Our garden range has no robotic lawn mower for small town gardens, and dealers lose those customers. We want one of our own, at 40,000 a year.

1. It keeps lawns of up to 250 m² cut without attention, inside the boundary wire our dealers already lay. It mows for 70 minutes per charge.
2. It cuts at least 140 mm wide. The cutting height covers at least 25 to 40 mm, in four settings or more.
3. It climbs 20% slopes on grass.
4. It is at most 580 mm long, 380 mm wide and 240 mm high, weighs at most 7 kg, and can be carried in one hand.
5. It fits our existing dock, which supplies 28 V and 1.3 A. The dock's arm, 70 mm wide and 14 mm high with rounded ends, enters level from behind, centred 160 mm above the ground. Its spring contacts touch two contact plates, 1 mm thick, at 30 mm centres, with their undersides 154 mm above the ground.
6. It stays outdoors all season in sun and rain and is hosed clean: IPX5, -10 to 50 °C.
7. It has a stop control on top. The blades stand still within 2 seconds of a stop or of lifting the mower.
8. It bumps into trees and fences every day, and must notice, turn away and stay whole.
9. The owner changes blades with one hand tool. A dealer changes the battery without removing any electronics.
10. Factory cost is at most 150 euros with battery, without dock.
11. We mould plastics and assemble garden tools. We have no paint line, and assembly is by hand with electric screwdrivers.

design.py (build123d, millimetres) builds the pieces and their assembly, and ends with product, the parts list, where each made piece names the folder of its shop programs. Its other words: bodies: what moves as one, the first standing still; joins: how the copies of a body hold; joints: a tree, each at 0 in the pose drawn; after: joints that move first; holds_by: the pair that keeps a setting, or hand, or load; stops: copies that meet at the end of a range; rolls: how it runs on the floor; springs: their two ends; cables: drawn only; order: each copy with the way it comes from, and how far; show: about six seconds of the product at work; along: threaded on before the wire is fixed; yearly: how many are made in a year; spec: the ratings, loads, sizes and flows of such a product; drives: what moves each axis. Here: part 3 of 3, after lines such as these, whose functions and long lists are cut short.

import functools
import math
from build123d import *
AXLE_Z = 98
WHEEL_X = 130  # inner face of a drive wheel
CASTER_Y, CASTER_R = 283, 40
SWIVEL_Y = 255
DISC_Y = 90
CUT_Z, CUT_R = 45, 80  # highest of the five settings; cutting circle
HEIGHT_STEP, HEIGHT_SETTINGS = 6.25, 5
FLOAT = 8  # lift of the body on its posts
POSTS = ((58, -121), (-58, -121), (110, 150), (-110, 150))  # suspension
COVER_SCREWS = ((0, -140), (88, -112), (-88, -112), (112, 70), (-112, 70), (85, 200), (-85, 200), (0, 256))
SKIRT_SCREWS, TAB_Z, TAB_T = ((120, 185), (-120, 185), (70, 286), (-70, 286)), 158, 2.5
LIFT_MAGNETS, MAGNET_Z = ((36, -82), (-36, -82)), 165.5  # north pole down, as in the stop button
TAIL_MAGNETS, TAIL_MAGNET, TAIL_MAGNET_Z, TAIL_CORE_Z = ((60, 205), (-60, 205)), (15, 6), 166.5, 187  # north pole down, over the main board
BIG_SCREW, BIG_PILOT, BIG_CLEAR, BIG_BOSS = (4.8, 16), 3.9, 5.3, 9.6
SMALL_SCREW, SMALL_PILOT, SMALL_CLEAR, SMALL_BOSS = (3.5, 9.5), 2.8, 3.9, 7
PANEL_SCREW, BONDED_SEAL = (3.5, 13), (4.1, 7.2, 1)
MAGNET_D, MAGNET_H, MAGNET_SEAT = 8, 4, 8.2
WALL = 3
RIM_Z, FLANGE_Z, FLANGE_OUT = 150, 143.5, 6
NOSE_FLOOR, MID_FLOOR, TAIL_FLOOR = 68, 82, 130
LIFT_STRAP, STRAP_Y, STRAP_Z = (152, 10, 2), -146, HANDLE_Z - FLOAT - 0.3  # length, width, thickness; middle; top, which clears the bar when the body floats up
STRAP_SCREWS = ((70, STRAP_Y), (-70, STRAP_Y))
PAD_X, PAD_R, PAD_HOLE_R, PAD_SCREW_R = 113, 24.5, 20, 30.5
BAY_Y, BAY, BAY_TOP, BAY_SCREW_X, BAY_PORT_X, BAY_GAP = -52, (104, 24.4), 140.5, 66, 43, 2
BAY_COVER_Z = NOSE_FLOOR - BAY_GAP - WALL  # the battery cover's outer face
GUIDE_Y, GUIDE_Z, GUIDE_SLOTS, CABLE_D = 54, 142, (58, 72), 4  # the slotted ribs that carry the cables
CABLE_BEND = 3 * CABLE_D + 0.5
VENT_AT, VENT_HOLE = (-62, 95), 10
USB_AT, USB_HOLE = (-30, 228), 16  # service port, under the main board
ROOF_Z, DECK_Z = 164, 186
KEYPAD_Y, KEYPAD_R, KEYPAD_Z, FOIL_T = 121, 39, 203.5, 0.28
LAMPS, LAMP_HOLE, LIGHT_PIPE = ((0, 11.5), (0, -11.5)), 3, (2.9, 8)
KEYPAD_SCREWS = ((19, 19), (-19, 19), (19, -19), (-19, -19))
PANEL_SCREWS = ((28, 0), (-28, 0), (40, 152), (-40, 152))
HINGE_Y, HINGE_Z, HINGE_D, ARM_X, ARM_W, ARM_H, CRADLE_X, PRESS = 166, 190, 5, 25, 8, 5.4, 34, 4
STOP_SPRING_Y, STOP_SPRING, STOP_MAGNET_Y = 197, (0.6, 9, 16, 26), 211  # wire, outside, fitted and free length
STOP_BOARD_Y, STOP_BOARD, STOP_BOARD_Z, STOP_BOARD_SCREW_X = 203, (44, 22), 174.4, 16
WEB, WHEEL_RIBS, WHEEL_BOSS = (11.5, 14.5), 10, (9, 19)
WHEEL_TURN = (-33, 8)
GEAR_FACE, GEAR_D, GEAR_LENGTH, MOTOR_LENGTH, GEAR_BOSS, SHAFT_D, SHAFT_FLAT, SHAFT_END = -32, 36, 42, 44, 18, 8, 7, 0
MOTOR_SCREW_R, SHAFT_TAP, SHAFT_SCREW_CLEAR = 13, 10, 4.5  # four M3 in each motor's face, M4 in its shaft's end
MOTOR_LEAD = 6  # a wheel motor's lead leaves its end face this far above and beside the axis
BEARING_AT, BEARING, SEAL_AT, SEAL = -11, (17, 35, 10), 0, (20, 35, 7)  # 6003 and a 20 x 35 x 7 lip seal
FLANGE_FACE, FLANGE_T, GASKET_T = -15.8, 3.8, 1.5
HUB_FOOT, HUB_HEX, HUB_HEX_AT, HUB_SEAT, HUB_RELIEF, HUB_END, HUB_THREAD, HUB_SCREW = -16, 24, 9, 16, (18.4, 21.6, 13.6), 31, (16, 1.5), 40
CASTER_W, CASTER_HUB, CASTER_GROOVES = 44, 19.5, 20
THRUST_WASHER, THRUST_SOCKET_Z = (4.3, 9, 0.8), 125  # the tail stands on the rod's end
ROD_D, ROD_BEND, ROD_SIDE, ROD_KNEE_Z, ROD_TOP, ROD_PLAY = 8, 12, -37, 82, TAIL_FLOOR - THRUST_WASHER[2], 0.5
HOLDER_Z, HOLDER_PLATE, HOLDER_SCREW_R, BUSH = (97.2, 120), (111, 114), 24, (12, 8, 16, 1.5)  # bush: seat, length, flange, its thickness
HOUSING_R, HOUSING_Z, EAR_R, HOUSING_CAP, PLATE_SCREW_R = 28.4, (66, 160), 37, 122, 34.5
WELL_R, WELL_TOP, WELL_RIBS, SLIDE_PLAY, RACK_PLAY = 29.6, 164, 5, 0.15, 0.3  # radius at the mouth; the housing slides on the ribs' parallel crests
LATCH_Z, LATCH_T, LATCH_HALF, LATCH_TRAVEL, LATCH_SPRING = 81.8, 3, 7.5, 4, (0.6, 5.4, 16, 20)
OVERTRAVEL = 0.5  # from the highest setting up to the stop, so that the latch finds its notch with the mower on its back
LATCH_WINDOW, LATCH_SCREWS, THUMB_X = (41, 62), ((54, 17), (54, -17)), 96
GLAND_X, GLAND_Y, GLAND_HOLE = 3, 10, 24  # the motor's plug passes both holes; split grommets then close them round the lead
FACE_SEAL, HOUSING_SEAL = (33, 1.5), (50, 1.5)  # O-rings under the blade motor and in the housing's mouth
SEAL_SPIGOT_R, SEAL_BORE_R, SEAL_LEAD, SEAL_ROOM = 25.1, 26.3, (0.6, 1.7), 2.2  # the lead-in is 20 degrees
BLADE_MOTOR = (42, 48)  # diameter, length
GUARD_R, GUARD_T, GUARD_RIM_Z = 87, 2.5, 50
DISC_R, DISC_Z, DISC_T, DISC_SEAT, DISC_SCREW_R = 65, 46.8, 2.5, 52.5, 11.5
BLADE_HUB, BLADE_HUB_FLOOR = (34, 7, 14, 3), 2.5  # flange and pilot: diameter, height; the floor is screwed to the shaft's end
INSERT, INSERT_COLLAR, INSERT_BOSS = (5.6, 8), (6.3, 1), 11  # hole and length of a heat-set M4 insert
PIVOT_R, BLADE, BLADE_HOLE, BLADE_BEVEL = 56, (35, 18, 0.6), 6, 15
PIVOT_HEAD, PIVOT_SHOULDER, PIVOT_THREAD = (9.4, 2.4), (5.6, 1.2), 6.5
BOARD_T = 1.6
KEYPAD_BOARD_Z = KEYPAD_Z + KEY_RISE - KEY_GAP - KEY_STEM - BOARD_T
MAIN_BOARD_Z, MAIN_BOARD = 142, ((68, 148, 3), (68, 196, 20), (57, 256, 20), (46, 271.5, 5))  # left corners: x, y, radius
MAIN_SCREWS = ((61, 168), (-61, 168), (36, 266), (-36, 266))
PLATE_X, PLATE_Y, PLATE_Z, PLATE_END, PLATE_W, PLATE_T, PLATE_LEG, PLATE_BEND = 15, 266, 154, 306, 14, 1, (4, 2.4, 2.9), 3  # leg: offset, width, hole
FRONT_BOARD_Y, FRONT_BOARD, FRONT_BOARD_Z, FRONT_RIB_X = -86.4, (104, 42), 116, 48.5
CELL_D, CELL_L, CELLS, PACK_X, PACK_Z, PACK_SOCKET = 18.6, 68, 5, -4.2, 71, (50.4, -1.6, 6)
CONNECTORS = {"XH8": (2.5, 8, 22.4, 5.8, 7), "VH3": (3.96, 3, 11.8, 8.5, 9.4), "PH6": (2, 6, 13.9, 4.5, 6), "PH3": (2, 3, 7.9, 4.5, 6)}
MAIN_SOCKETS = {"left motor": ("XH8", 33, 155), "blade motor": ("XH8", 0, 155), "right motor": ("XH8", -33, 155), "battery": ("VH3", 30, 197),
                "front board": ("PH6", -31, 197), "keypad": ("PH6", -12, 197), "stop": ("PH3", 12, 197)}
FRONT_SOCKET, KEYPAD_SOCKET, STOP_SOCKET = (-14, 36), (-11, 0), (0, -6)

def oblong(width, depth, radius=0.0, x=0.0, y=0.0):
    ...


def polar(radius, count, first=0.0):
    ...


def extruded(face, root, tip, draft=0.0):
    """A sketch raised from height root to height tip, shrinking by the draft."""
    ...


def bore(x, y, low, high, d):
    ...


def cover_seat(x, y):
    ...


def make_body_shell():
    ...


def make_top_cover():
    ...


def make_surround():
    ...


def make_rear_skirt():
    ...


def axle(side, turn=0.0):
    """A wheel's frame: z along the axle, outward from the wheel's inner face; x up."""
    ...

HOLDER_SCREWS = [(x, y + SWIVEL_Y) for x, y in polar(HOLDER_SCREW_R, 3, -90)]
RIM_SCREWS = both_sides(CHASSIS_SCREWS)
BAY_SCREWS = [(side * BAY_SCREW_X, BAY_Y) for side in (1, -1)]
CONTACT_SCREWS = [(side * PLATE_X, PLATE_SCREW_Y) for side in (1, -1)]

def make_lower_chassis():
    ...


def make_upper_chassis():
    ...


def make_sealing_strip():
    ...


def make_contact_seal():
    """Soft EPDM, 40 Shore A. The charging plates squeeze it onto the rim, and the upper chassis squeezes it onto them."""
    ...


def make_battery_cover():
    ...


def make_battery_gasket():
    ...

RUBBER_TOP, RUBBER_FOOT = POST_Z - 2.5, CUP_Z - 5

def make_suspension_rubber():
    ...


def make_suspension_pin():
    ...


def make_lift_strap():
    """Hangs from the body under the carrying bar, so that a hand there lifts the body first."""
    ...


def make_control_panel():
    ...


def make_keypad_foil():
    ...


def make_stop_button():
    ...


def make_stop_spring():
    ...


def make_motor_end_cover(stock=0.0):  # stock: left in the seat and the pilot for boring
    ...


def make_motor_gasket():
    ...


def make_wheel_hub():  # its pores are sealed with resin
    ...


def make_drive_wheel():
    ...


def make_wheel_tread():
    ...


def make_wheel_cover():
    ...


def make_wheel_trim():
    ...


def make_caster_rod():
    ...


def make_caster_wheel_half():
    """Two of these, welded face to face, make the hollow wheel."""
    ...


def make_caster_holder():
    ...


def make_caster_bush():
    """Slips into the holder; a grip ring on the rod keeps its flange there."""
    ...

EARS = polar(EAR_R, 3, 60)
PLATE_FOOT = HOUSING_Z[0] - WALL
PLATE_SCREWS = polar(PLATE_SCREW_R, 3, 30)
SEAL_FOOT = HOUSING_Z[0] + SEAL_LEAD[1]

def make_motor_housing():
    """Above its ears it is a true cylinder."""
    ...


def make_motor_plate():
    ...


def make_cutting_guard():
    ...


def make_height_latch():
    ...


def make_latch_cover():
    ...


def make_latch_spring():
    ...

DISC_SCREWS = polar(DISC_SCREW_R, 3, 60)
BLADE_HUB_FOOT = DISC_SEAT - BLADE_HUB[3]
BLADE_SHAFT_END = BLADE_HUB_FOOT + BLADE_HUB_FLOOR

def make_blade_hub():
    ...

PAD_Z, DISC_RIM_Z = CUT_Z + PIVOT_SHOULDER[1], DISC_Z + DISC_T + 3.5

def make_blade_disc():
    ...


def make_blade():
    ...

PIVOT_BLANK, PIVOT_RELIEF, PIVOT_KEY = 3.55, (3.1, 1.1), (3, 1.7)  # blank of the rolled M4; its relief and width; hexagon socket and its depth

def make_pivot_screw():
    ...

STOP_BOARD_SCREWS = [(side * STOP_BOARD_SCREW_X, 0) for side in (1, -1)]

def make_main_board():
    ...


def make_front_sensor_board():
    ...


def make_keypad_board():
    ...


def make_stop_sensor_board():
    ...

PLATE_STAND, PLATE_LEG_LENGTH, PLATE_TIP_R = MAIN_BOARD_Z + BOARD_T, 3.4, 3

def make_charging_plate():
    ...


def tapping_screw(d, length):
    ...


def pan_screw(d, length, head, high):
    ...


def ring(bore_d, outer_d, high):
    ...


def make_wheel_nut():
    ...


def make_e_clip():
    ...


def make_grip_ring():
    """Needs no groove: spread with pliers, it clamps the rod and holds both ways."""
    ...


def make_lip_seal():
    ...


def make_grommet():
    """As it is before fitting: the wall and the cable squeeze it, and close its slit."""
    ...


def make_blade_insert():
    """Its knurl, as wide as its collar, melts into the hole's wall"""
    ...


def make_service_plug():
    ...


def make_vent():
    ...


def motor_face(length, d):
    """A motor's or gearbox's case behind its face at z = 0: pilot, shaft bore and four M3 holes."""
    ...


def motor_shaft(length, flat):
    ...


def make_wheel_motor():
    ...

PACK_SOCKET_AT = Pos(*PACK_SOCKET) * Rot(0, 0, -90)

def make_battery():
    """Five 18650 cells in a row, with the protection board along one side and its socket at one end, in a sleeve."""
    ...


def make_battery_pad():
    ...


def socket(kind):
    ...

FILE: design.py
def plug(kind):
    pitch, ways, length, depth, high = CONNECTORS[kind]
    with BuildPart() as housing:
        add([extruded(oblong(length - 1.6, depth - 1.36), 2, high + 2), extruded(oblong(1.8, 1.4, 0, 0, depth / 2 - 0.7), 2, high + 2), extruded(oblong(length - 0.4, depth - 1.4), high + 1, high + 2)])
        add([bore((k - (ways - 1) / 2) * pitch, 0, high, high + 2, 0.6 * pitch) for k in range(ways)], mode=Mode.SUBTRACT)
    return housing.part


# ================================================================ places
UPSIDE = Rot(180, 0, 0)
SIDES = (1, -1)
WHEELS = [axle(side, turn) for side, turn in zip(SIDES, WHEEL_TURN)]
GEARS = [axle(side) * Pos(0, 0, GEAR_FACE) for side in SIDES]
MODULE, SWIVEL = Pos(0, DISC_Y), Pos(0, SWIVEL_Y)
WHEEL_SHAFT, BLADE_SHAFT = SHAFT_END - GEAR_FACE, HOUSING_Z[0] - BLADE_SHAFT_END
BLADE_MOTOR_AT = MODULE * Pos(0, 0, HOUSING_Z[0]) * UPSIDE
CASTER_AXLE = [Plane((0, CASTER_Y, CASTER_R), (0, 0, side), (side, 0, 0)).location for side in SIDES]
BLADES = [MODULE * Rot(0, 0, 120 * k) * Pos(PIVOT_R, 0, CUT_Z) for k in range(3)]
FRONT_BOARD_AT = Plane((0, FRONT_BOARD_Y - BOARD_T, FRONT_BOARD_Z), (-1, 0, 0), (0, 1, 0)).location
KEYPAD_BOARD_AT, STOP_BOARD_AT = Pos(0, KEYPAD_Y, KEYPAD_BOARD_Z), Pos(0, STOP_BOARD_Y, STOP_BOARD_Z)
SOCKETS = {name: (kind, Pos(x, y, PLATE_STAND)) for name, (kind, x, y) in MAIN_SOCKETS.items()} | {
    "pack end": ("VH3", Pos(PACK_X, BAY_Y, PACK_Z) * PACK_SOCKET_AT),
    "front end": ("PH6", FRONT_BOARD_AT * Pos(*FRONT_SOCKET, BOARD_T)),
    "keypad end": ("PH6", KEYPAD_BOARD_AT * Pos(*KEYPAD_SOCKET) * Rot(0, 0, 90) * UPSIDE),
    "stop end": ("PH3", STOP_BOARD_AT * Pos(*STOP_SOCKET) * UPSIDE)}
sockets_of = lambda kind: [place for k, place in SOCKETS.values() if k == kind]

if __name__ == "__main__":
    big_screw, small_screw, m3_screw, m4_screw = tapping_screw(*BIG_SCREW), tapping_screw(*SMALL_SCREW), pan_screw(3, 8, 5.6, 2.4), pan_screw(4, 8, 8, 3.1)
    magnet, grip_ring, bush, caster_half = ring(0, MAGNET_D, MAGNET_H), make_grip_ring(), make_caster_bush(), make_caster_wheel_half()
    at_each = lambda places, piece: [place * piece for place in places]
    assembly = Compound(children=[
        Location() * make_lower_chassis(),  # Lower chassis-1
        Location() * make_upper_chassis(),  # Upper chassis-1
        Location() * make_sealing_strip(),  # Sealing strip-1
        *[Pos(*p, RIM_Z + WALL) * big_screw for p in RIM_SCREWS],  # Chassis screw
        Pos(*VENT_AT, MID_FLOOR) * UPSIDE * make_vent(),  # Vent filter-1
        Pos(*VENT_AT, MID_FLOOR - 0.575) * Torus(VENT_HOLE / 2 + 0.75, 0.75),  # Vent seal-1
        Pos(*USB_AT, TAIL_FLOOR) * UPSIDE * make_service_plug(),  # Service port plug-1
        Location() * make_body_shell(),  # Body shell-1
        Location() * make_top_cover(),  # Top cover-1
        Location() * make_surround(),  # Surround-1
        Location() * make_rear_skirt(),  # Rear skirt-1
        *[Pos(*p, cover_seat(*p) - 2.4) * UPSIDE * small_screw for p in COVER_SCREWS],  # Cover screw
        *[Pos(*p, TAB_Z - TAB_T) * UPSIDE * small_screw for p in SKIRT_SCREWS],  # Skirt screw
        *[Pos(*p, MAGNET_Z) * magnet for p in LIFT_MAGNETS],  # Lift magnet
        *at_each([Pos(*p, TAIL_MAGNET_Z) for p in TAIL_MAGNETS], ring(0, *TAIL_MAGNET)),  # Tail lift magnet
        Location() * make_lift_strap(),  # Lift strap-1
        *[Pos(*p, STRAP_Z - LIFT_STRAP[2]) * UPSIDE * big_screw for p in STRAP_SCREWS],  # Strap screw

        *at_each([Pos(*p) for p in POSTS], make_suspension_rubber()),  # Suspension rubber
        *at_each([Pos(*p) for p in POSTS], make_suspension_pin()),  # Suspension pin
        *at_each([Pos(*p, RUBBER_FOOT - FLOAT - 0.7) * Rot(0, 0, 90 if p[1] < 0 else -90) for p in POSTS], make_e_clip()),  # Suspension ring
        Location() * make_control_panel(),  # Control panel-1
        *at_each([Pos(*p, DECK_Z - WALL) * UPSIDE for p in PANEL_SCREWS], ring(*BONDED_SEAL)),  # Panel screw seal
        *at_each([Pos(*p, DECK_Z - WALL - BONDED_SEAL[2]) * UPSIDE for p in PANEL_SCREWS], tapping_screw(*PANEL_SCREW)),  # Panel screw
        Pos(0, KEYPAD_Y, KEYPAD_Z) * make_keypad_foil(),  # Keypad foil-1
        *[Pos(x, y + KEYPAD_Y, KEYPAD_Z - LIGHT_PIPE[1]) * ring(0, *LIGHT_PIPE) for x, y in LAMPS],  # Light pipe
        Location() * make_stop_button(),  # Stop button-1
        Pos(0, STOP_SPRING_Y, DECK_Z) * make_stop_spring(),  # Stop spring-1
        Pos(0, STOP_MAGNET_Y, HINGE_Z) * magnet,  # Stop magnet-1
        *at_each(GEARS, motor_face(GEAR_LENGTH, GEAR_D)),  # Wheel gearbox
        *at_each(GEARS, make_wheel_motor()),  # Wheel motor
        *at_each([w * Pos(0, 0, GEAR_FACE) for w in WHEELS], motor_shaft(WHEEL_SHAFT, SHAFT_END - HUB_FOOT + 1)),  # Wheel motor shaft
        *at_each([axle(side) for side in SIDES], make_motor_end_cover()),  # Motor end cover
        *at_each([axle(side) * Pos(0, 0, PAD_X - WHEEL_X) for side in SIDES], make_motor_gasket()),  # Motor gasket
        *[gear * Pos(*p, WALL) * m3_screw for gear in GEARS for p in polar(MOTOR_SCREW_R, 4)],  # Gearbox screw, thread lock
        *[axle(side) * Pos(*p, FLANGE_FACE + FLANGE_T) * big_screw for side in SIDES for p in polar(PAD_SCREW_R, 4, 45)],  # Motor unit screw
        *at_each([axle(side) * Pos(0, 0, BEARING_AT) for side in SIDES], ring(22.9, BEARING[1], BEARING[2])),  # Hub bearing outer ring
        *at_each([w * Pos(0, 0, BEARING_AT) for w in WHEELS], ring(BEARING[0], 22.8, BEARING[2])),  # Hub bearing inner ring
        *at_each([axle(side) * Pos(0, 0, SEAL_AT) for side in SIDES], make_lip_seal()),  # Hub seal
        *at_each(WHEELS, make_wheel_hub()),  # Wheel hub
        *at_each([w * Pos(0, 0, HUB_END) for w in WHEELS], ring(*BONDED_SEAL)),  # Wheel hub screw seal
        *at_each([w * Pos(0, 0, HUB_END + BONDED_SEAL[2]) for w in WHEELS], pan_screw(4, HUB_SCREW, 8, 3.1)),  # Wheel hub screw, thread lock
        *at_each(WHEELS, make_drive_wheel()),  # Drive wheel
        *at_each([axle(side) for side in SIDES], make_wheel_tread()),  # Wheel tread
        *at_each([w * Pos(0, 0, WHEEL_BOSS[1]) for w in WHEELS], ring(17, 30, 3)),  # Wheel washer
        *at_each([w * Pos(0, 0, WHEEL_BOSS[1] + 3) for w in WHEELS], make_wheel_nut()),  # Wheel nut, thread lock
        *at_each(WHEELS, make_wheel_cover()),  # Wheel cover
        *at_each(WHEELS, make_wheel_trim()),  # Wheel trim
        SWIVEL * make_caster_holder(),  # Caster holder-1
        *[Pos(*p, HOLDER_PLATE[0]) * UPSIDE * big_screw for p in HOLDER_SCREWS],  # Caster holder screw
        *at_each([SWIVEL * Pos(0, 0, HOLDER_Z[0]), SWIVEL * Pos(0, 0, HOLDER_Z[1]) * UPSIDE], bush),  # Caster bush
        SWIVEL * make_caster_rod(),  # Caster rod-1
        SWIVEL * Pos(0, 0, ROD_TOP) * ring(*THRUST_WASHER),  # Caster thrust washer-1
        *at_each(CASTER_AXLE, caster_half),  # Caster wheel half
        *at_each([SWIVEL * Pos(0, 0, HOLDER_Z[0] - BUSH[3] - ROD_PLAY) * UPSIDE, SWIVEL * Pos(0, 0, HOLDER_Z[1] + BUSH[3] + ROD_PLAY), *(c * Pos(0, 0, CASTER_HUB + 0.3) for c in CASTER_AXLE)], grip_ring),  # Grip ring
        MODULE * make_motor_housing(),  # Motor housing-1
        MODULE * make_motor_plate(),  # Motor plate-1
        *[MODULE * Pos(*p, PLATE_FOOT) * UPSIDE * small_screw for p in PLATE_SCREWS],  # Motor plate screw
        MODULE * Pos(0, 0, SEAL_FOOT + SEAL_ROOM / 2) * Torus(sum(HOUSING_SEAL) / 2, HOUSING_SEAL[1] / 2),  # Housing seal-1
        MODULE * Pos(0, 0, HOUSING_Z[0] - 0.575) * Torus(sum(FACE_SEAL) / 2, FACE_SEAL[1] / 2),  # Motor face seal-1
        MODULE * make_cutting_guard(),  # Cutting guard-1
        *[MODULE * Pos(*p, PLATE_FOOT - GUARD_T) * UPSIDE * big_screw for p in EARS],  # Guard screw
        BLADE_MOTOR_AT * motor_face(BLADE_MOTOR[1], BLADE_MOTOR[0]),  # Blade motor-1
        BLADE_MOTOR_AT * motor_shaft(BLADE_SHAFT, DISC_SEAT + BLADE_HUB[1] - BLADE_SHAFT_END + 1),  # Blade motor shaft-1
        *[BLADE_MOTOR_AT * Pos(*p, WALL) * m3_screw for p in polar(MOTOR_SCREW_R, 4)],  # Blade motor screw, thread lock
        MODULE * Pos(GLAND_X, -GLAND_Y, HOUSING_CAP) * make_grommet(),  # Motor grommet-1
        MODULE * Pos(GLAND_X, GLAND_Y, WELL_TOP + WALL) * make_grommet(),  # Well grommet-1
        MODULE * make_blade_hub(),  # Blade hub-1
        MODULE * Pos(0, 0, BLADE_HUB_FOOT) * UPSIDE * m4_screw,  # Blade hub screw, thread lock-1
        MODULE * make_blade_disc(),  # Blade disc-1
        *[MODULE * Pos(*p, DISC_SEAT - DISC_T) * UPSIDE * m4_screw for p in DISC_SCREWS],  # Disc screw, thread lock
        *at_each([b * Pos(0, 0, PAD_Z - CUT_Z) for b in BLADES], make_blade_insert()),  # Blade insert
        *at_each(BLADES, make_blade()),  # Blade
        *at_each(BLADES, make_pivot_screw()),  # Pivot screw, thread lock
        MODULE * make_height_latch(),  # Height latch-1
        MODULE * make_latch_cover(),  # Latch cover-1
        MODULE * Pos(LATCH_WINDOW[0], 0, LATCH_Z - LATCH_T - 0.2) * Rot(0, 90, 0) * make_latch_spring(),  # Latch spring-1
        *[MODULE * Pos(*p, MID_FLOOR - WALL) * UPSIDE * big_screw for p in LATCH_SCREWS],  # Latch cover screw
        Pos(PACK_X, BAY_Y, PACK_Z) * make_battery(),  # Battery-1
        Pos(-10, BAY_Y, PACK_Z + CELL_L) * make_battery_pad(),  # Battery pad-1
        Location() * make_battery_cover(),  # Battery cover-1
        Pos(0, BAY_Y, NOSE_FLOOR - BAY_GAP) * make_battery_gasket(),  # Battery gasket-1
        *[Pos(*p, BAY_COVER_Z) * UPSIDE * big_screw for p in BAY_SCREWS],  # Battery cover screw
        Pos(0, 0, MAIN_BOARD_Z) * make_main_board(),  # Main board-1
        *at_each([Pos(side * PLATE_X, 0) for side in SIDES], make_charging_plate()),  # Charging plate
        *[Pos(*p, PLATE_Z + PLATE_T) * small_screw for p in CONTACT_SCREWS],  # Charging plate screw
        Location() * make_contact_seal(),  # Contact seal-1
        FRONT_BOARD_AT * make_front_sensor_board(),  # Front sensor board-1
        KEYPAD_BOARD_AT * make_keypad_board(),  # Keypad board-1
        STOP_BOARD_AT * make_stop_sensor_board(),  # Stop sensor board-1
        *[Pos(*p, PLATE_STAND) * small_screw for p in MAIN_SCREWS],  # Main board screw
        *[KEYPAD_BOARD_AT * Pos(*p) * UPSIDE * small_screw for p in KEYPAD_SCREWS],  # Keypad board screw
        *[STOP_BOARD_AT * Pos(*p) * UPSIDE * small_screw for p in STOP_BOARD_SCREWS],  # Stop board screw
        *at_each(sockets_of("XH8"), socket("XH8")),  # Motor socket
        *at_each(sockets_of("XH8"), plug("XH8")),  # Motor plug
        SOCKETS["battery"][1] * socket("VH3"),  # Battery socket-1
        *at_each(sockets_of("VH3"), plug("VH3")),  # Battery plug
        *at_each(sockets_of("PH6"), socket("PH6")),  # Signal socket
        *at_each(sockets_of("PH6"), plug("PH6")),  # Signal plug
        *at_each(sockets_of("PH3"), socket("PH3")),  # Stop socket
        *at_each(sockets_of("PH3"), plug("PH3")),  # Stop plug
    ])

GREY, ORANGE, BLACK, CHASSIS = "#4b4f58 plastic", "#ff5c22 plastic", "#17181a plastic", "#26282b plastic"
made = lambda name, material, finish, **more: {name: {"folder": name.split(",")[0].lower().replace(" ", "_"), "material": material, "finish": finish, **more}}
bought = lambda what, *names, **more: {name: {"bought": what, **more} for name in names}
copies = lambda name, *numbers: [f"{name}-{n}" for n in numbers]
first = lambda name, count: copies(name, *range(1, count + 1))
tapped = lambda d, pitch, start, end, male=False: {"male": male, "d": d, "pitch": pitch, "from": list(start), "to": list(end)}
point = lambda place, *p: [round(v, 2) for v in (place * Pos(*p)).position]
FACE_THREADS = [tapped(3, 0.5, (*p, 0), (*p, -7)) for p in polar(MOTOR_SCREW_R, 4)]
shaft_thread = lambda length: [tapped(4, 0.7, (0, 0, length), (0, 0, length - SHAFT_TAP))]
WHEEL_UNIT = "brushless DC gear motor 36 mm with Hall encoder, 18 V 12 W, three stages 169:1, 34 rpm, 2 N m rated, 4.5 N m peak"
BLADE_UNIT = "brushless motor 42 mm with Hall encoder and sealed ball bearings, 18 V 30 W, 2900 rpm, 0.1 N m"
UP, DOWN = [0, 0, 1], [0, 0, -1]
put = lambda names, way, travel, **more: {"put": [names] if isinstance(names, str) else names, "from": way, "travel": travel, **more}
start = lambda *names: {"put": list(names)}


def drive_unit(n, side):
    """The bearing is pressed onto the hub by its inner ring; hub, bearing and seal then slip into the end cover, and come out again the same way."""
    out, back = [side, 0, 0], [-side, 0, 0]
    four = lambda name: copies(name, *range(4 * n - 3, 4 * n + 1))
    return [{"group": f"drive {n}", "steps": [
        start(f"Motor end cover-{n}"), put([f"Wheel gearbox-{n}", f"Wheel motor-{n}", f"Wheel motor shaft-{n}"], back, 45), put(four("Gearbox screw, thread lock"), out, 50),
        {"group": f"hub {n}", "steps": [start(f"Wheel hub-{n}"), put(f"Hub seal-{n}", back, 30), put([f"Hub bearing outer ring-{n}", f"Hub bearing inner ring-{n}"], back, 20)]},
        put(f"@hub {n}", out, 30), put(f"Wheel hub screw seal-{n}", out, 5), put(f"Wheel hub screw, thread lock-{n}", out, 45), put(f"Motor gasket-{n}", back, 110)]},
        put(f"@drive {n}", out, 115), put(four("Motor unit screw"), out, 25)]


def wheel(n, side):
    out = [side, 0, 0]
    return [{"group": f"wheel {n}", "steps": [start(f"Drive wheel-{n}"), {"put": [f"Wheel tread-{n}"], "in_place": "poured"}]},  # the tread is moulded on
            put(f"@wheel {n}", out, 50),
            put(f"Wheel washer-{n}", out, 25), put(f"Wheel nut, thread lock-{n}", out, 25),
            {"group": f"cap {n}", "steps": [start(f"Wheel cover-{n}"), put(f"Wheel trim-{n}", out, 10)]}, put(f"@cap {n}", out, 35)]


def wheel_cable(side, name):
    """Leaves the motor's end face, so that it goes through the side wall ahead of the motor; the two leads cross between the motors."""
    y, z, bend = -side * MOTOR_LEAD, AXLE_Z + MOTOR_LEAD, CABLE_BEND
    return cable(CABLE_D, "black rubber", ("chassis", (side * MOTOR_BACK, y, z), (-side, 0, 0)), ("chassis", (side * (MOTOR_BACK - bend), y, z + bend), UP),
                 ("chassis", (side * MOTOR_BACK, y + 2, z + 2 * bend), (side, 0.25, 0.15)), (side * 47, 30, 141), guide(side, 0), (side * 55, 95, 150), (side * 40, 122, 164), (side * 33, 141, 170), mouth(name, DOWN))


def blade_cable():
    """Half a turn lies in the cup of the motor housing, and pays out as the module is lowered."""
    on, (x, y), bend = "cutting module", (GLAND_X, DISC_Y), CABLE_BEND
    return cable(CABLE_D, "black rubber", (on, (x, y - GLAND_Y, HOUSING_Z[0] + BLADE_MOTOR[1]), UP), (on, (x, y - GLAND_Y, HOUSING_CAP + 3), UP), (on, (x - bend, y - bend, 138.5), (-1, -0.1, 0.1)),
                 (on, (x - 2 * bend, y, 141.5), (0, 1, 0.15)), ("chassis", (x - bend, y + bend, 146), (1, -0.1, 0.15)), ("chassis", (x, y + GLAND_Y, WELL_TOP - 3), UP), ("chassis", (x, y + GLAND_Y, WELL_TOP + 4), UP),
                 ("chassis", (x, 114, 183), (0, 1, 0)), (1, 142, 175), mouth("blade motor", DOWN))


def guide(side, slot):
    return "chassis", (side * GUIDE_SLOTS[slot], GUIDE_Y, GUIDE_Z), (0, 1, 0)


def cable(d, finish, *points):
    """Points are (x, y, z) on the chassis, or (body, (x, y, z)); a third entry gives the direction there."""
    rows = [p if isinstance(p[0], str) else ("chassis", p) for p in points]
    spots = [Vector(*r[1]) for r in rows]
    ways = [Vector(*r[2]) if len(r) > 2 else (spots[min(k + 1, len(rows) - 1)] - spots[k]).normalized() + (spots[k] - spots[k - 1]).normalized() for k, r in enumerate(rows)]
    return {"d": d, "finish": finish, "through": [[r[0], list(r[1]), [round(v, 2) for v in w.normalized()]] for r, w in zip(rows, ways)]}


def mouth(name, way):
    """The end of a cable in its plug."""
    kind, place = SOCKETS[name]
    return "chassis", point(place, 0, 0, CONNECTORS[kind][4] + 2), way


MOTOR_BACK = WHEEL_X + GEAR_FACE - GEAR_LENGTH - MOTOR_LENGTH
HEIGHT_TRAVEL = HEIGHT_STEP * (HEIGHT_SETTINGS - 1)

product = {
    "name": "Robotic lawn mower",
    "yearly": 40000,
    "pieces": {
        **made("Body shell", "ASA", GREY), **made("Top cover", "ASA", ORANGE), **made("Surround", "ASA", GREY), **made("Rear skirt", "ASA", BLACK),
        **made("Control panel", "ASA", "#101216 plastic"), **made("Keypad foil", "PET", "#23252b plastic"), **made("Stop button", "ASA", ORANGE),
        **made("Stop spring", "stainless steel 304", "stainless steel"), **made("Lift strap", "stainless steel 304", "stainless steel"),
        **made("Lower chassis", "PP-GF30", CHASSIS), **made("Upper chassis", "PC-ABS", CHASSIS), **made("Contact seal", "rubber EPDM", "black rubber"),
        **made("Battery cover", "PP-GF30", CHASSIS), **made("Battery gasket", "foam", "grey rubber"),
        **made("Suspension rubber", "rubber EPDM", "black rubber"), **made("Suspension pin", "acetal (POM)", "white plastic"),
        **made("Motor end cover", "PBT-GF30", "#3a3c40 plastic"), **made("Motor gasket", "rubber EPDM", "black rubber"),
        **made("Wheel hub", "sintered stainless steel", "stainless steel", threads=[tapped(*HUB_THREAD, (0, 0, HUB_RELIEF[1]), (0, 0, HUB_END), True)]),
        **made("Drive wheel", "PP", BLACK), **made("Wheel tread", "TPE", "black rubber"), **made("Wheel cover", "ASA", "#0e0f10 plastic"), **made("Wheel trim", "ASA", "#c9cbd0 plastic"),
        **made("Caster holder", "PA6-GF30", "#3a3c40 plastic"), **made("Caster bush", "acetal (POM)", "white plastic"), **made("Caster rod", "structural steel S355", "zinc steel"),
        **made("Caster wheel half", "PP", BLACK),
        **made("Motor housing", "PP-GF30", "#3a3c40 plastic"), **made("Motor plate", "PA6-GF30", "#3a3c40 plastic"), **made("Cutting guard", "PP", BLACK),
        **made("Height latch", "acetal (POM)", ORANGE), **made("Latch cover", "PP-GF30", CHASSIS), **made("Latch spring", "stainless steel 304", "stainless steel"),
        **made("Blade hub", "sintered stainless steel", "stainless steel"), **made("Blade disc", "PA6-GF30", BLACK), **made("Blade", "stainless steel 420", "stainless steel"),
        **made("Pivot screw, thread lock", "bolt steel 23MnB4", "zinc steel", threads=[tapped(4, 0.7, (0, 0, PIVOT_SHOULDER[1] + PIVOT_RELIEF[1]), (0, 0, PIVOT_SHOULDER[1] + PIVOT_THREAD), True)]),
        **made("Main board", "FR4", "green"), **made("Front sensor board", "FR4", "green"), **made("Keypad board", "FR4", "green"), **made("Stop sensor board", "FR4", "green"),
        **made("Charging plate", "phosphor bronze", "nickel"),
        **bought("TAPPING 4.8x16", "Chassis screw", "Motor unit screw", "Caster holder screw", "Guard screw", "Latch cover screw", "Battery cover screw", "Strap screw", finish="stainless steel"),
        **bought("TAPPING 3.5x9.5", "Cover screw", "Skirt screw", "Main board screw", "Keypad board screw", "Stop board screw", "Motor plate screw", "Charging plate screw", finish="stainless steel"),
        **bought("TAPPING 3.5x13", "Panel screw", finish="stainless steel"), **bought("bonded seal M3.5, 4.1 x 7.2 x 1, stainless and nitrile", "Panel screw seal", "Wheel hub screw seal", material="stainless steel 304", finish="stainless steel", grams=0.2),
        **bought("ISO7045 M3x8", "Gearbox screw, thread lock", "Blade motor screw, thread lock"), **bought("ISO7045 M4x8", "Disc screw, thread lock", "Blade hub screw, thread lock", finish="stainless steel"),
        **bought("ISO7045 M4x40", "Wheel hub screw, thread lock", finish="stainless steel"), **bought("NYLON M4", "Caster thrust washer"),
        **bought("knurled heat-set insert M4 x 8, 6.3 over the knurl, for a 5.6 hole", "Blade insert", material="brass C360", finish="brass", grams=1, threads=[tapped(4, 0.7, (0, 0, 0), (0, 0, INSERT[1]))]),
        **bought("ISO7089 M16", "Wheel washer"), **bought("ISO4035 M16x1.5", "Wheel nut, thread lock"), **bought("DIN6799 5", "Suspension ring"),
        **bought("BEARING 6003", "Hub bearing outer ring", "Hub bearing inner ring"), **bought("MAGNET 8x4", "Lift magnet", "Stop magnet"), **bought("MAGNET 15x6", "Tail lift magnet"),
        **bought("ORING 50x1.5", "Housing seal"), **bought("ORING 33x1.5", "Motor face seal"), **bought("ORING 10x1.5", "Vent seal"),
        **bought("rotary shaft seal 20 x 35 x 7, type AS, nbr", "Hub seal", material="rubber", finish="black rubber", grams=10),
        **bought("grip ring (grooveless circlip) G 8 x 1, stainless", "Grip ring", material="stainless spring steel 301", finish="stainless steel", grams=0.5, flexible=True),
        **bought("sealing strip, closed-cell EPDM foam cord 4 x 4", "Sealing strip", material="foam", finish="grey rubber", grams=6),
        **bought("self-adhesive foam pad 60 x 18", "Battery pad", material="foam", finish="grey rubber", grams=0.4),
        **bought("split sealing grommet for a 24 mm hole, 4 mm cable, 3 mm wall, EPDM", "Motor grommet", "Well grommet", material="rubber", finish="black rubber", grams=4),
        **bought("blanking grommet for a 16 mm hole, 3 mm wall, EPDM", "Service port plug", material="rubber", finish="black rubber", grams=1),
        **bought("light pipe 2.9 x 8, clear polycarbonate", "Light pipe", material="PC", finish="clear", grams=0.1),
        **bought("snap-in membrane vent 10 mm, IP67", "Vent filter", material="PP", finish="black plastic", grams=0.8),
        **bought(WHEEL_UNIT, "Wheel gearbox", material="steel", finish="dark grey steel", grams=200, threads=FACE_THREADS),
        **bought(WHEEL_UNIT, "Wheel motor", material="steel", finish="zinc steel", grams=170), **bought(WHEEL_UNIT, "Wheel motor shaft", material="steel C45", finish="steel", grams=22, threads=shaft_thread(WHEEL_SHAFT)),
        **bought(BLADE_UNIT, "Blade motor", material="steel", finish="zinc steel", grams=300, threads=FACE_THREADS), **bought(BLADE_UNIT, "Blade motor shaft", material="steel C45", finish="steel", grams=18, threads=shaft_thread(BLADE_SHAFT)),
        **bought("lithium-ion battery pack 18 V 2.1 Ah, five 18650 cells, with protection board, thermistor and JST VH socket", "Battery", finish="#2a62b8 plastic", grams=270),
        **{name: {"bought": f"JST {kind[:2]} {part}, {kind[2]} ways, {amps} A", "material": "PA6", "finish": "white plastic", "grams": 1}
           for family, kind, amps in (("Motor", "XH8", 3), ("Battery", "VH3", 10), ("Signal", "PH6", 2), ("Stop", "PH3", 2))
           for name, part in ((f"{family} socket", "board socket"), (f"{family} plug", "crimp plug"))},
    },
    "bodies": {
        "chassis": ["Lower chassis-1"],
        "body": ["Body shell-1", "Top cover-1", "Surround-1", "Rear skirt-1", *first("Cover screw", 8), *first("Skirt screw", 4), *first("Lift magnet", 2), *first("Tail lift magnet", 2), *first("Suspension pin", 4), *first("Suspension ring", 4), "Lift strap-1", *first("Strap screw", 2)],
        **{f"{name} wheel": [f"{piece}-{n}" for piece in ("Wheel motor shaft", "Hub bearing inner ring", "Wheel hub", "Wheel hub screw seal", "Wheel hub screw, thread lock", "Drive wheel", "Wheel tread", "Wheel washer", "Wheel nut, thread lock", "Wheel cover", "Wheel trim")]
           for n, name in ((1, "left"), (2, "right"))},
        "caster fork": ["Caster rod-1", *first("Grip ring", 4)],
        "caster wheel": first("Caster wheel half", 2),
        "cutting module": ["Motor housing-1", "Motor plate-1", *first("Motor plate screw", 3), "Housing seal-1", "Motor face seal-1", "Cutting guard-1", *first("Guard screw", 3), "Blade motor-1", *first("Blade motor screw, thread lock", 4), "Motor grommet-1"],
        "disc": ["Blade motor shaft-1", "Blade hub-1", "Blade hub screw, thread lock-1", "Blade disc-1", *first("Disc screw, thread lock", 3), *first("Blade insert", 3), *first("Pivot screw, thread lock", 3)],
        **{f"blade {n}": [f"Blade-{n}"] for n in (1, 2, 3)},
        "latch": ["Height latch-1"],
        "button": ["Stop button-1", "Stop magnet-1"],
    },
    "joins": [
        ["Vent filter-1", "Lower chassis-1", "snap"], ["Service port plug-1", "Lower chassis-1", "snap"], ["Battery pad-1", "Battery-1", "glue"], *(["Contact seal-1", c, "press"] for c in first("Charging plate", 2)), ["Keypad foil-1", "Upper chassis-1", "glue"],
        ["Motor grommet-1", "Motor housing-1", "snap"], ["Well grommet-1", "Lower chassis-1", "snap"], ["Stop magnet-1", "Stop button-1", "glue"],
        *([m, "Body shell-1", "glue"] for m in (*first("Lift magnet", 2), *first("Tail lift magnet", 2))), *([p, "Upper chassis-1", "glue"] for p in first("Light pipe", 2)),
        *([r, "Lower chassis-1", "snap"] for r in first("Suspension rubber", 4)), *([p, "Body shell-1", "snap"] for p in first("Suspension pin", 4)),
        *([f"Suspension ring-{n}", f"Suspension pin-{n}", "snap"] for n in (1, 2, 3, 4)),
        *([f"{a}-{n}", f"{b}-{n}", how] for n in (1, 2) for a, b, how in (
            ("Hub bearing inner ring", "Wheel hub", "press"), ("Hub seal", "Motor end cover", "press"),
            ("Wheel tread", "Drive wheel", "overmould"), ("Wheel trim", "Wheel cover", "weld"), ("Wheel cover", "Drive wheel", "snap"))),
        *([w, "Caster rod-1", "clamp"] for w in first("Grip ring", 4)),
        ["Caster wheel half-1", "Caster wheel half-2", "weld"],
        *([i, "Blade disc-1", "press"] for i in first("Blade insert", 3)),  # knurled, and set with heat
        *([c, "Main board-1", "solder"] for c in (*first("Charging plate", 2), *first("Motor socket", 3), "Battery socket-1", *first("Signal socket", 2), "Stop socket-1")),
        ["Signal socket-3", "Front sensor board-1", "solder"], ["Signal socket-4", "Keypad board-1", "solder"], ["Stop socket-2", "Stop sensor board-1", "solder"],
        *([f"{family} plug-{n}", f"{family} socket-{n}", "press"] for family, count in (("Motor", 3), ("Battery", 1), ("Signal", 4), ("Stop", 2)) for n in range(1, count + 1)),
        ["Battery plug-2", "Battery-1", "press"],  # plugs hold by a friction ramp or a latch, and come out by hand
    ],
    "joints": [
        *({"name": f"{name} drive", "type": "hinge", "on": "chassis", "moves": f"{name} wheel", "at": [side * WHEEL_X, 0, AXLE_Z], "axis": [1, 0, 0]} for name, side in zip(("left", "right"), SIDES)),
        {"name": "height lock", "type": "slide", "on": "chassis", "moves": "latch", "at": [LATCH_WINDOW[1], DISC_Y, LATCH_Z - LATCH_T], "axis": [1, 0, 0], "range": [0, LATCH_TRAVEL]},
        {"name": "cutting height", "type": "slide", "on": "chassis", "moves": "cutting module", "at": [0, DISC_Y, MID_FLOOR], "axis": UP, "range": [-HEIGHT_TRAVEL, OVERTRAVEL],
         "after": {"height lock": LATCH_TRAVEL}, "holds_by": ["Height latch-1", "Motor housing-1"]},
        {"name": "blade disc", "type": "hinge", "on": "cutting module", "moves": "disc", "at": [0, DISC_Y, HOUSING_Z[0]], "axis": UP},
        *({"name": f"blade pivot {n}", "type": "hinge", "on": "disc", "moves": f"blade {n}", "at": point(place, 0, 0, 0), "axis": UP} for n, place in enumerate(BLADES, 1)),
        {"name": "caster swivel", "type": "hinge", "on": "chassis", "moves": "caster fork", "at": [0, SWIVEL_Y, HOLDER_PLATE[0]], "axis": UP},
        {"name": "caster roll", "type": "hinge", "on": "caster fork", "moves": "caster wheel", "at": [0, CASTER_Y, CASTER_R], "axis": [1, 0, 0]},
        {"name": "body float", "type": "slide", "on": "chassis", "moves": "body", "at": [*POSTS[0], RUBBER_TOP], "axis": UP, "range": [0, FLOAT], "holds_by": "hand"},
        {"name": "stop", "type": "hinge", "on": "chassis", "moves": "button", "at": [0, HINGE_Y, HINGE_Z], "axis": [-1, 0, 0], "range": [0, PRESS]},
    ],
    "stops": [
        {"joint": "body float", "at": 0, "between": ["Suspension pin-1", "Suspension rubber-1"]}, {"joint": "body float", "at": FLOAT, "between": ["Suspension ring-1", "Suspension rubber-1"]},
        {"joint": "cutting height", "at": OVERTRAVEL, "between": ["Motor housing-1", "Lower chassis-1"]}, {"joint": "cutting height", "at": -HEIGHT_TRAVEL, "between": ["Motor housing-1", "Height latch-1"]},
        {"joint": "height lock", "at": 0, "between": ["Height latch-1", "Latch cover-1"]}, {"joint": "height lock", "at": LATCH_TRAVEL, "between": ["Height latch-1", "Latch cover-1"]},
        {"joint": "stop", "at": 0, "between": ["Stop button-1", "Upper chassis-1"]}, {"joint": "stop", "at": PRESS, "between": ["Stop button-1", "Upper chassis-1"]},
    ],
    "springs": [
        {"copy": "Stop spring-1", "from": ["chassis", [0, STOP_SPRING_Y, DECK_Z]], "to": ["button", [0, STOP_SPRING_Y, DECK_Z + STOP_SPRING[2]]]},
        {"copy": "Latch spring-1", "from": ["latch", [LATCH_WINDOW[0], DISC_Y, LATCH_Z - LATCH_T - 0.2]], "to": ["chassis", [LATCH_WINDOW[0] + LATCH_SPRING[2], DISC_Y, LATCH_Z - LATCH_T - 0.2]]},
    ],
    "drives": [
        *({"joint": f"{name} drive", "by": [f"Wheel gearbox-{n}", f"Wheel motor shaft-{n}"], "rated": 2, "peak": 4.5, "speed": 204, "brake": False} for n, name in ((1, "left"), (2, "right"))),
        {"joint": "blade disc", "by": ["Blade motor-1", "Blade motor shaft-1"], "rated": 0.1, "peak": 0.125, "speed": 17400, "brake": False},
    ],
    "rolls": {"along": [0, -1, 0], "wheels": [["left drive", "Wheel tread-1"], ["right drive", "Wheel tread-2"], ["caster roll", "Caster wheel half-1", "Caster wheel half-2"]]},
    # Rails: dock 28 V 1.3 A, through the charging plates and a diode to the step-down charger U16: 1.33 A up to 20.7 V, a tenth into a flat pack, no controller needed.
    # Battery 18 V (15 to 21), 3.3 A rated and 5.5 A for a moment, 3-way lead with its thermistor to J1, fuse F1, then the main switch, which the on key closes and the controller holds.
    # 3.3 V 0.2 A from the step-down converter U5, fed by the switched battery or the dock, for the controller, the radio, the sounder, all Hall sensors and the small boards.
    # Standby 3.3 V from U15, for the clock and the on key: switched off, the mower draws 65 uA.
    # Left wheel motor: bridge U2, 1.5 A peak, J2. Blade motor: bridge U3, 2.5 A peak, J3. Right wheel motor: bridge U4, 1.5 A peak, J4. Each cable has three phases and five Hall leads.
    # There are no brakes. Front loop coils and lift sensors: J5. Tail loop coil, tilt sensor and tail lift sensors U21, U22: on the main board. Keys and lamps: J6, six cores. Stop sensor: J7, three cores. USB service port: J9, behind the plug under the tail.
    # A touch of the stop button clears the latch U17, which cuts both wheel bridges at once; only a key sets it again.
    # On stop, lift or tilt the controller brakes the disc in half a second; after a stop, or a second of lift or tilt, U20 and U14 cut its bridge, whatever the controller does.
    # After lift or tilt the disc stays off until a key is pressed with the mower upright.
    "cables": [
        *(wheel_cable(side, name) for side, name in zip(SIDES, ("left motor", "right motor"))),
        blade_cable(),
        # the battery's lead hangs in a loop, so that the pack comes out far enough to be unplugged
        cable(CABLE_D, "red rubber", mouth("pack end", UP), ("chassis", (PACK_X + PACK_SOCKET[0], BAY_Y + PACK_SOCKET[1], BAY_TOP + 1), UP), (56, -43, 155), (70, -28, 140), (82, -12, 123), (85, 12, 123), (77, 33, 138),
              guide(1, 1), (69, 110, 148), (45, 149, 157.5), (38, 172, 169), (31, 187, 170), mouth("battery", DOWN)),
        cable(CABLE_D, "grey rubber", mouth("front end", (0, 1, 0)), (6, -52, 151), (-36, -18, 150), (-66, 22, 144), guide(-1, 1), (-72, 110, 148), (-45, 149, 157.5), (-39, 172, 167), (-32, 188, 166), mouth("front board", DOWN)),
        # both leads of the lid lie in a long loop under the island, so that it stands beside the tub while they are plugged in
        cable(CABLE_D, "grey rubber", mouth("keypad end", DOWN), ("chassis", (-13, 108, 172), (-0.1, -1, 0)), ("chassis", (-13, 50, 174), (0, -1, 0)), ("chassis", (-26, 37, 175), (-1, 0, 0)), ("chassis", (-39, 50, 176), (0, 1, 0)),
              (-36, 115, 178), (-24, 160, 177), (-13, 185, 168), mouth("keypad", DOWN)),
        cable(3, "yellow rubber", mouth("stop end", DOWN), ("chassis", (0, 186, 155.5), (0, -1, 0)), (8, 165, 165), (17, 140, 177), ("chassis", (19, 80, 177), (0, -1, 0)), ("chassis", (29, 70, 177), (1, 0, 0)),
              ("chassis", (39, 80, 177), (0, 1, 0)), (32, 135, 179), (21, 168, 173), ("chassis", (13, 187, 164), (-0.2, 1, -0.4)), mouth("stop", DOWN)),
    ],
    "order": [
        start("Lower chassis-1"), {"group": "vent", "steps": [start("Vent filter-1"), put("Vent seal-1", UP, 10)]}, put("@vent", DOWN, 15), put("Service port plug-1", DOWN, 15),
        *drive_unit(1, 1), *drive_unit(2, -1),
        {"group": "cutting module", "steps": [
            start("Motor plate-1"), put("Motor face seal-1", UP, 10), put(["Blade motor-1", "Blade motor shaft-1"], UP, 30), put(first("Blade motor screw, thread lock", 4), DOWN, 20), put("Housing seal-1", UP, 55),
            put("Motor housing-1", UP, 60), put(first("Motor plate screw", 3), DOWN, 20), put("Motor grommet-1", UP, 48), put("Blade hub-1", DOWN, 20), put("Blade hub screw, thread lock-1", DOWN, 15)]},
        put("@cutting module", DOWN, 105), put("Well grommet-1", UP, 15),
        {"group": "height lock", "steps": [start("Latch cover-1"), put("Height latch-1", UP, 25), put("Latch spring-1", UP, 12)]},
        {"put": ["@height lock"], "path": [[8, 0, 0], [0, 0, -40]]}, put(first("Latch cover screw", 2), DOWN, 30),
        put("Cutting guard-1", DOWN, 25), put(first("Guard screw", 3), DOWN, 30),

        {"group": "caster", "steps": [
            start("Caster rod-1"), put("Grip ring-4", [1, 0, 0], 50), put("Grip ring-1", UP, 38),
            {"group": "caster wheel", "steps": [start("Caster wheel half-1"), put("Caster wheel half-2", [-1, 0, 0], 10)]}, put("@caster wheel", [1, 0, 0], 50), put("Grip ring-3", [1, 0, 0], 10),
            {"group": "holder", "steps": [start("Caster holder-1"), put("Caster bush-1", DOWN, 12), put("Caster bush-2", UP, 12)]}, put("@holder", UP, 38), put("Grip ring-2", UP, 10)]},
        put("Caster thrust washer-1", DOWN, 20), put("@caster", DOWN, 60), put(first("Caster holder screw", 3), DOWN, 20),
        {"group": "front board", "steps": [start("Front sensor board-1"), put("Signal socket-3", [0, 1, 0], 10)]}, put("@front board", UP, 50), put("Sealing strip-1", UP, 15),
        {"group": "main board", "steps": [
            start("Main board-1"), put([*first("Charging plate", 2), *first("Motor socket", 3), "Battery socket-1", *first("Signal socket", 2), "Stop socket-1"], UP, 15), put("Contact seal-1", [0, 1, 0], 30)]},
        put("@main board", UP, 30), put([*first("Main board screw", 4), *first("Charging plate screw", 2)], UP, 20),
        {"group": "battery", "steps": [start("Battery-1"), put("Battery pad-1", UP, 5), put("Battery plug-2", UP, 70)]}, put("@battery", DOWN, 80), put("Battery gasket-1", DOWN, 10), put("Battery cover-1", DOWN, 15), put(first("Battery cover screw", 2), DOWN, 25),
        put([*first("Motor plug", 3), "Battery plug-1", *first("Signal plug", 2), "Stop plug-1"], UP, 15), put("Signal plug-3", [0, 1, 0], 10),
        {"group": "lid", "steps": [
            start("Upper chassis-1"), put(first("Light pipe", 2), UP, 12),
            {"group": "keypad board", "steps": [start("Keypad board-1"), put("Signal socket-4", DOWN, 10)]}, put("@keypad board", DOWN, 55), put(first("Keypad board screw", 4), DOWN, 50),
            {"group": "stop board", "steps": [start("Stop sensor board-1"), put("Stop socket-2", DOWN, 10)]}, put("@stop board", DOWN, 35), put(first("Stop board screw", 2), DOWN, 35),
            put(["Signal plug-4", "Stop plug-2"], DOWN, 45), put("Keypad foil-1", UP, 5), put("Stop spring-1", UP, 10),
            {"group": "button", "steps": [start("Stop button-1"), put("Stop magnet-1", DOWN, 10)]}, put("@button", UP, 25),
            put("Control panel-1", UP, 25), put(first("Panel screw seal", 4), DOWN, 45), put(first("Panel screw", 4), DOWN, 45)]},
        put("@lid", UP, 45), put(first("Chassis screw", 12), UP, 25),
        put(first("Suspension rubber", 4), UP, 55), put(first("Suspension pin", 4), UP, 70), put(copies("Suspension ring", 1, 2), [0, -1, 0], 15), put(copies("Suspension ring", 3, 4), [0, 1, 0], 15),
        {"group": "body", "steps": [
            start("Body shell-1"), put([*first("Lift magnet", 2), *first("Tail lift magnet", 2)], DOWN, 20), put("Surround-1", UP, 25), put("Top cover-1", UP, 30), put(first("Cover screw", 8), DOWN, 25),
            put("Rear skirt-1", DOWN, 150), put(first("Skirt screw", 4), DOWN, 25)]},
        put("@body", UP, 200), put("Lift strap-1", DOWN, 70), put(first("Strap screw", 2), DOWN, 75),
        *wheel(1, 1), *wheel(2, -1),
        {"group": "disc", "steps": [start("Blade disc-1"), put(first("Blade insert", 3), DOWN, 10), put(first("Blade", 3), DOWN, 5), put(first("Pivot screw, thread lock", 3), DOWN, 12)]},
        put("@disc", DOWN, 30), put(first("Disc screw, thread lock", 3), DOWN, 20),
    ],
    "show": [
        {"move": {"height lock": LATCH_TRAVEL}, "seconds": 0.3}, {"move": {"cutting height": -2 * HEIGHT_STEP}, "seconds": 0.6}, {"move": {"height lock": 0}, "seconds": 0.3},
        {"move": {"roll": 400, "blade disc": 2880}, "seconds": 2.2, "steady": True},
        {"move": {"body float": FLOAT, "caster swivel": 180, "roll": 340}, "seconds": 0.7},
        {"move": {"body float": 0, "roll": 0, "blade disc": 0}, "seconds": 1.8, "steady": True},
        {"move": {"stop": PRESS}, "seconds": 0.3}, {"move": {"stop": 0}, "seconds": 0.3},
    ],
    "spec": {"size": [337, 520, 216], "grams": 6100, "volts": 18, "watts": 25, "run_hours": 1.17, "ip": 45, "use": "outdoor, wet", "celsius": [-10, 50], "rpm": 2900},
}
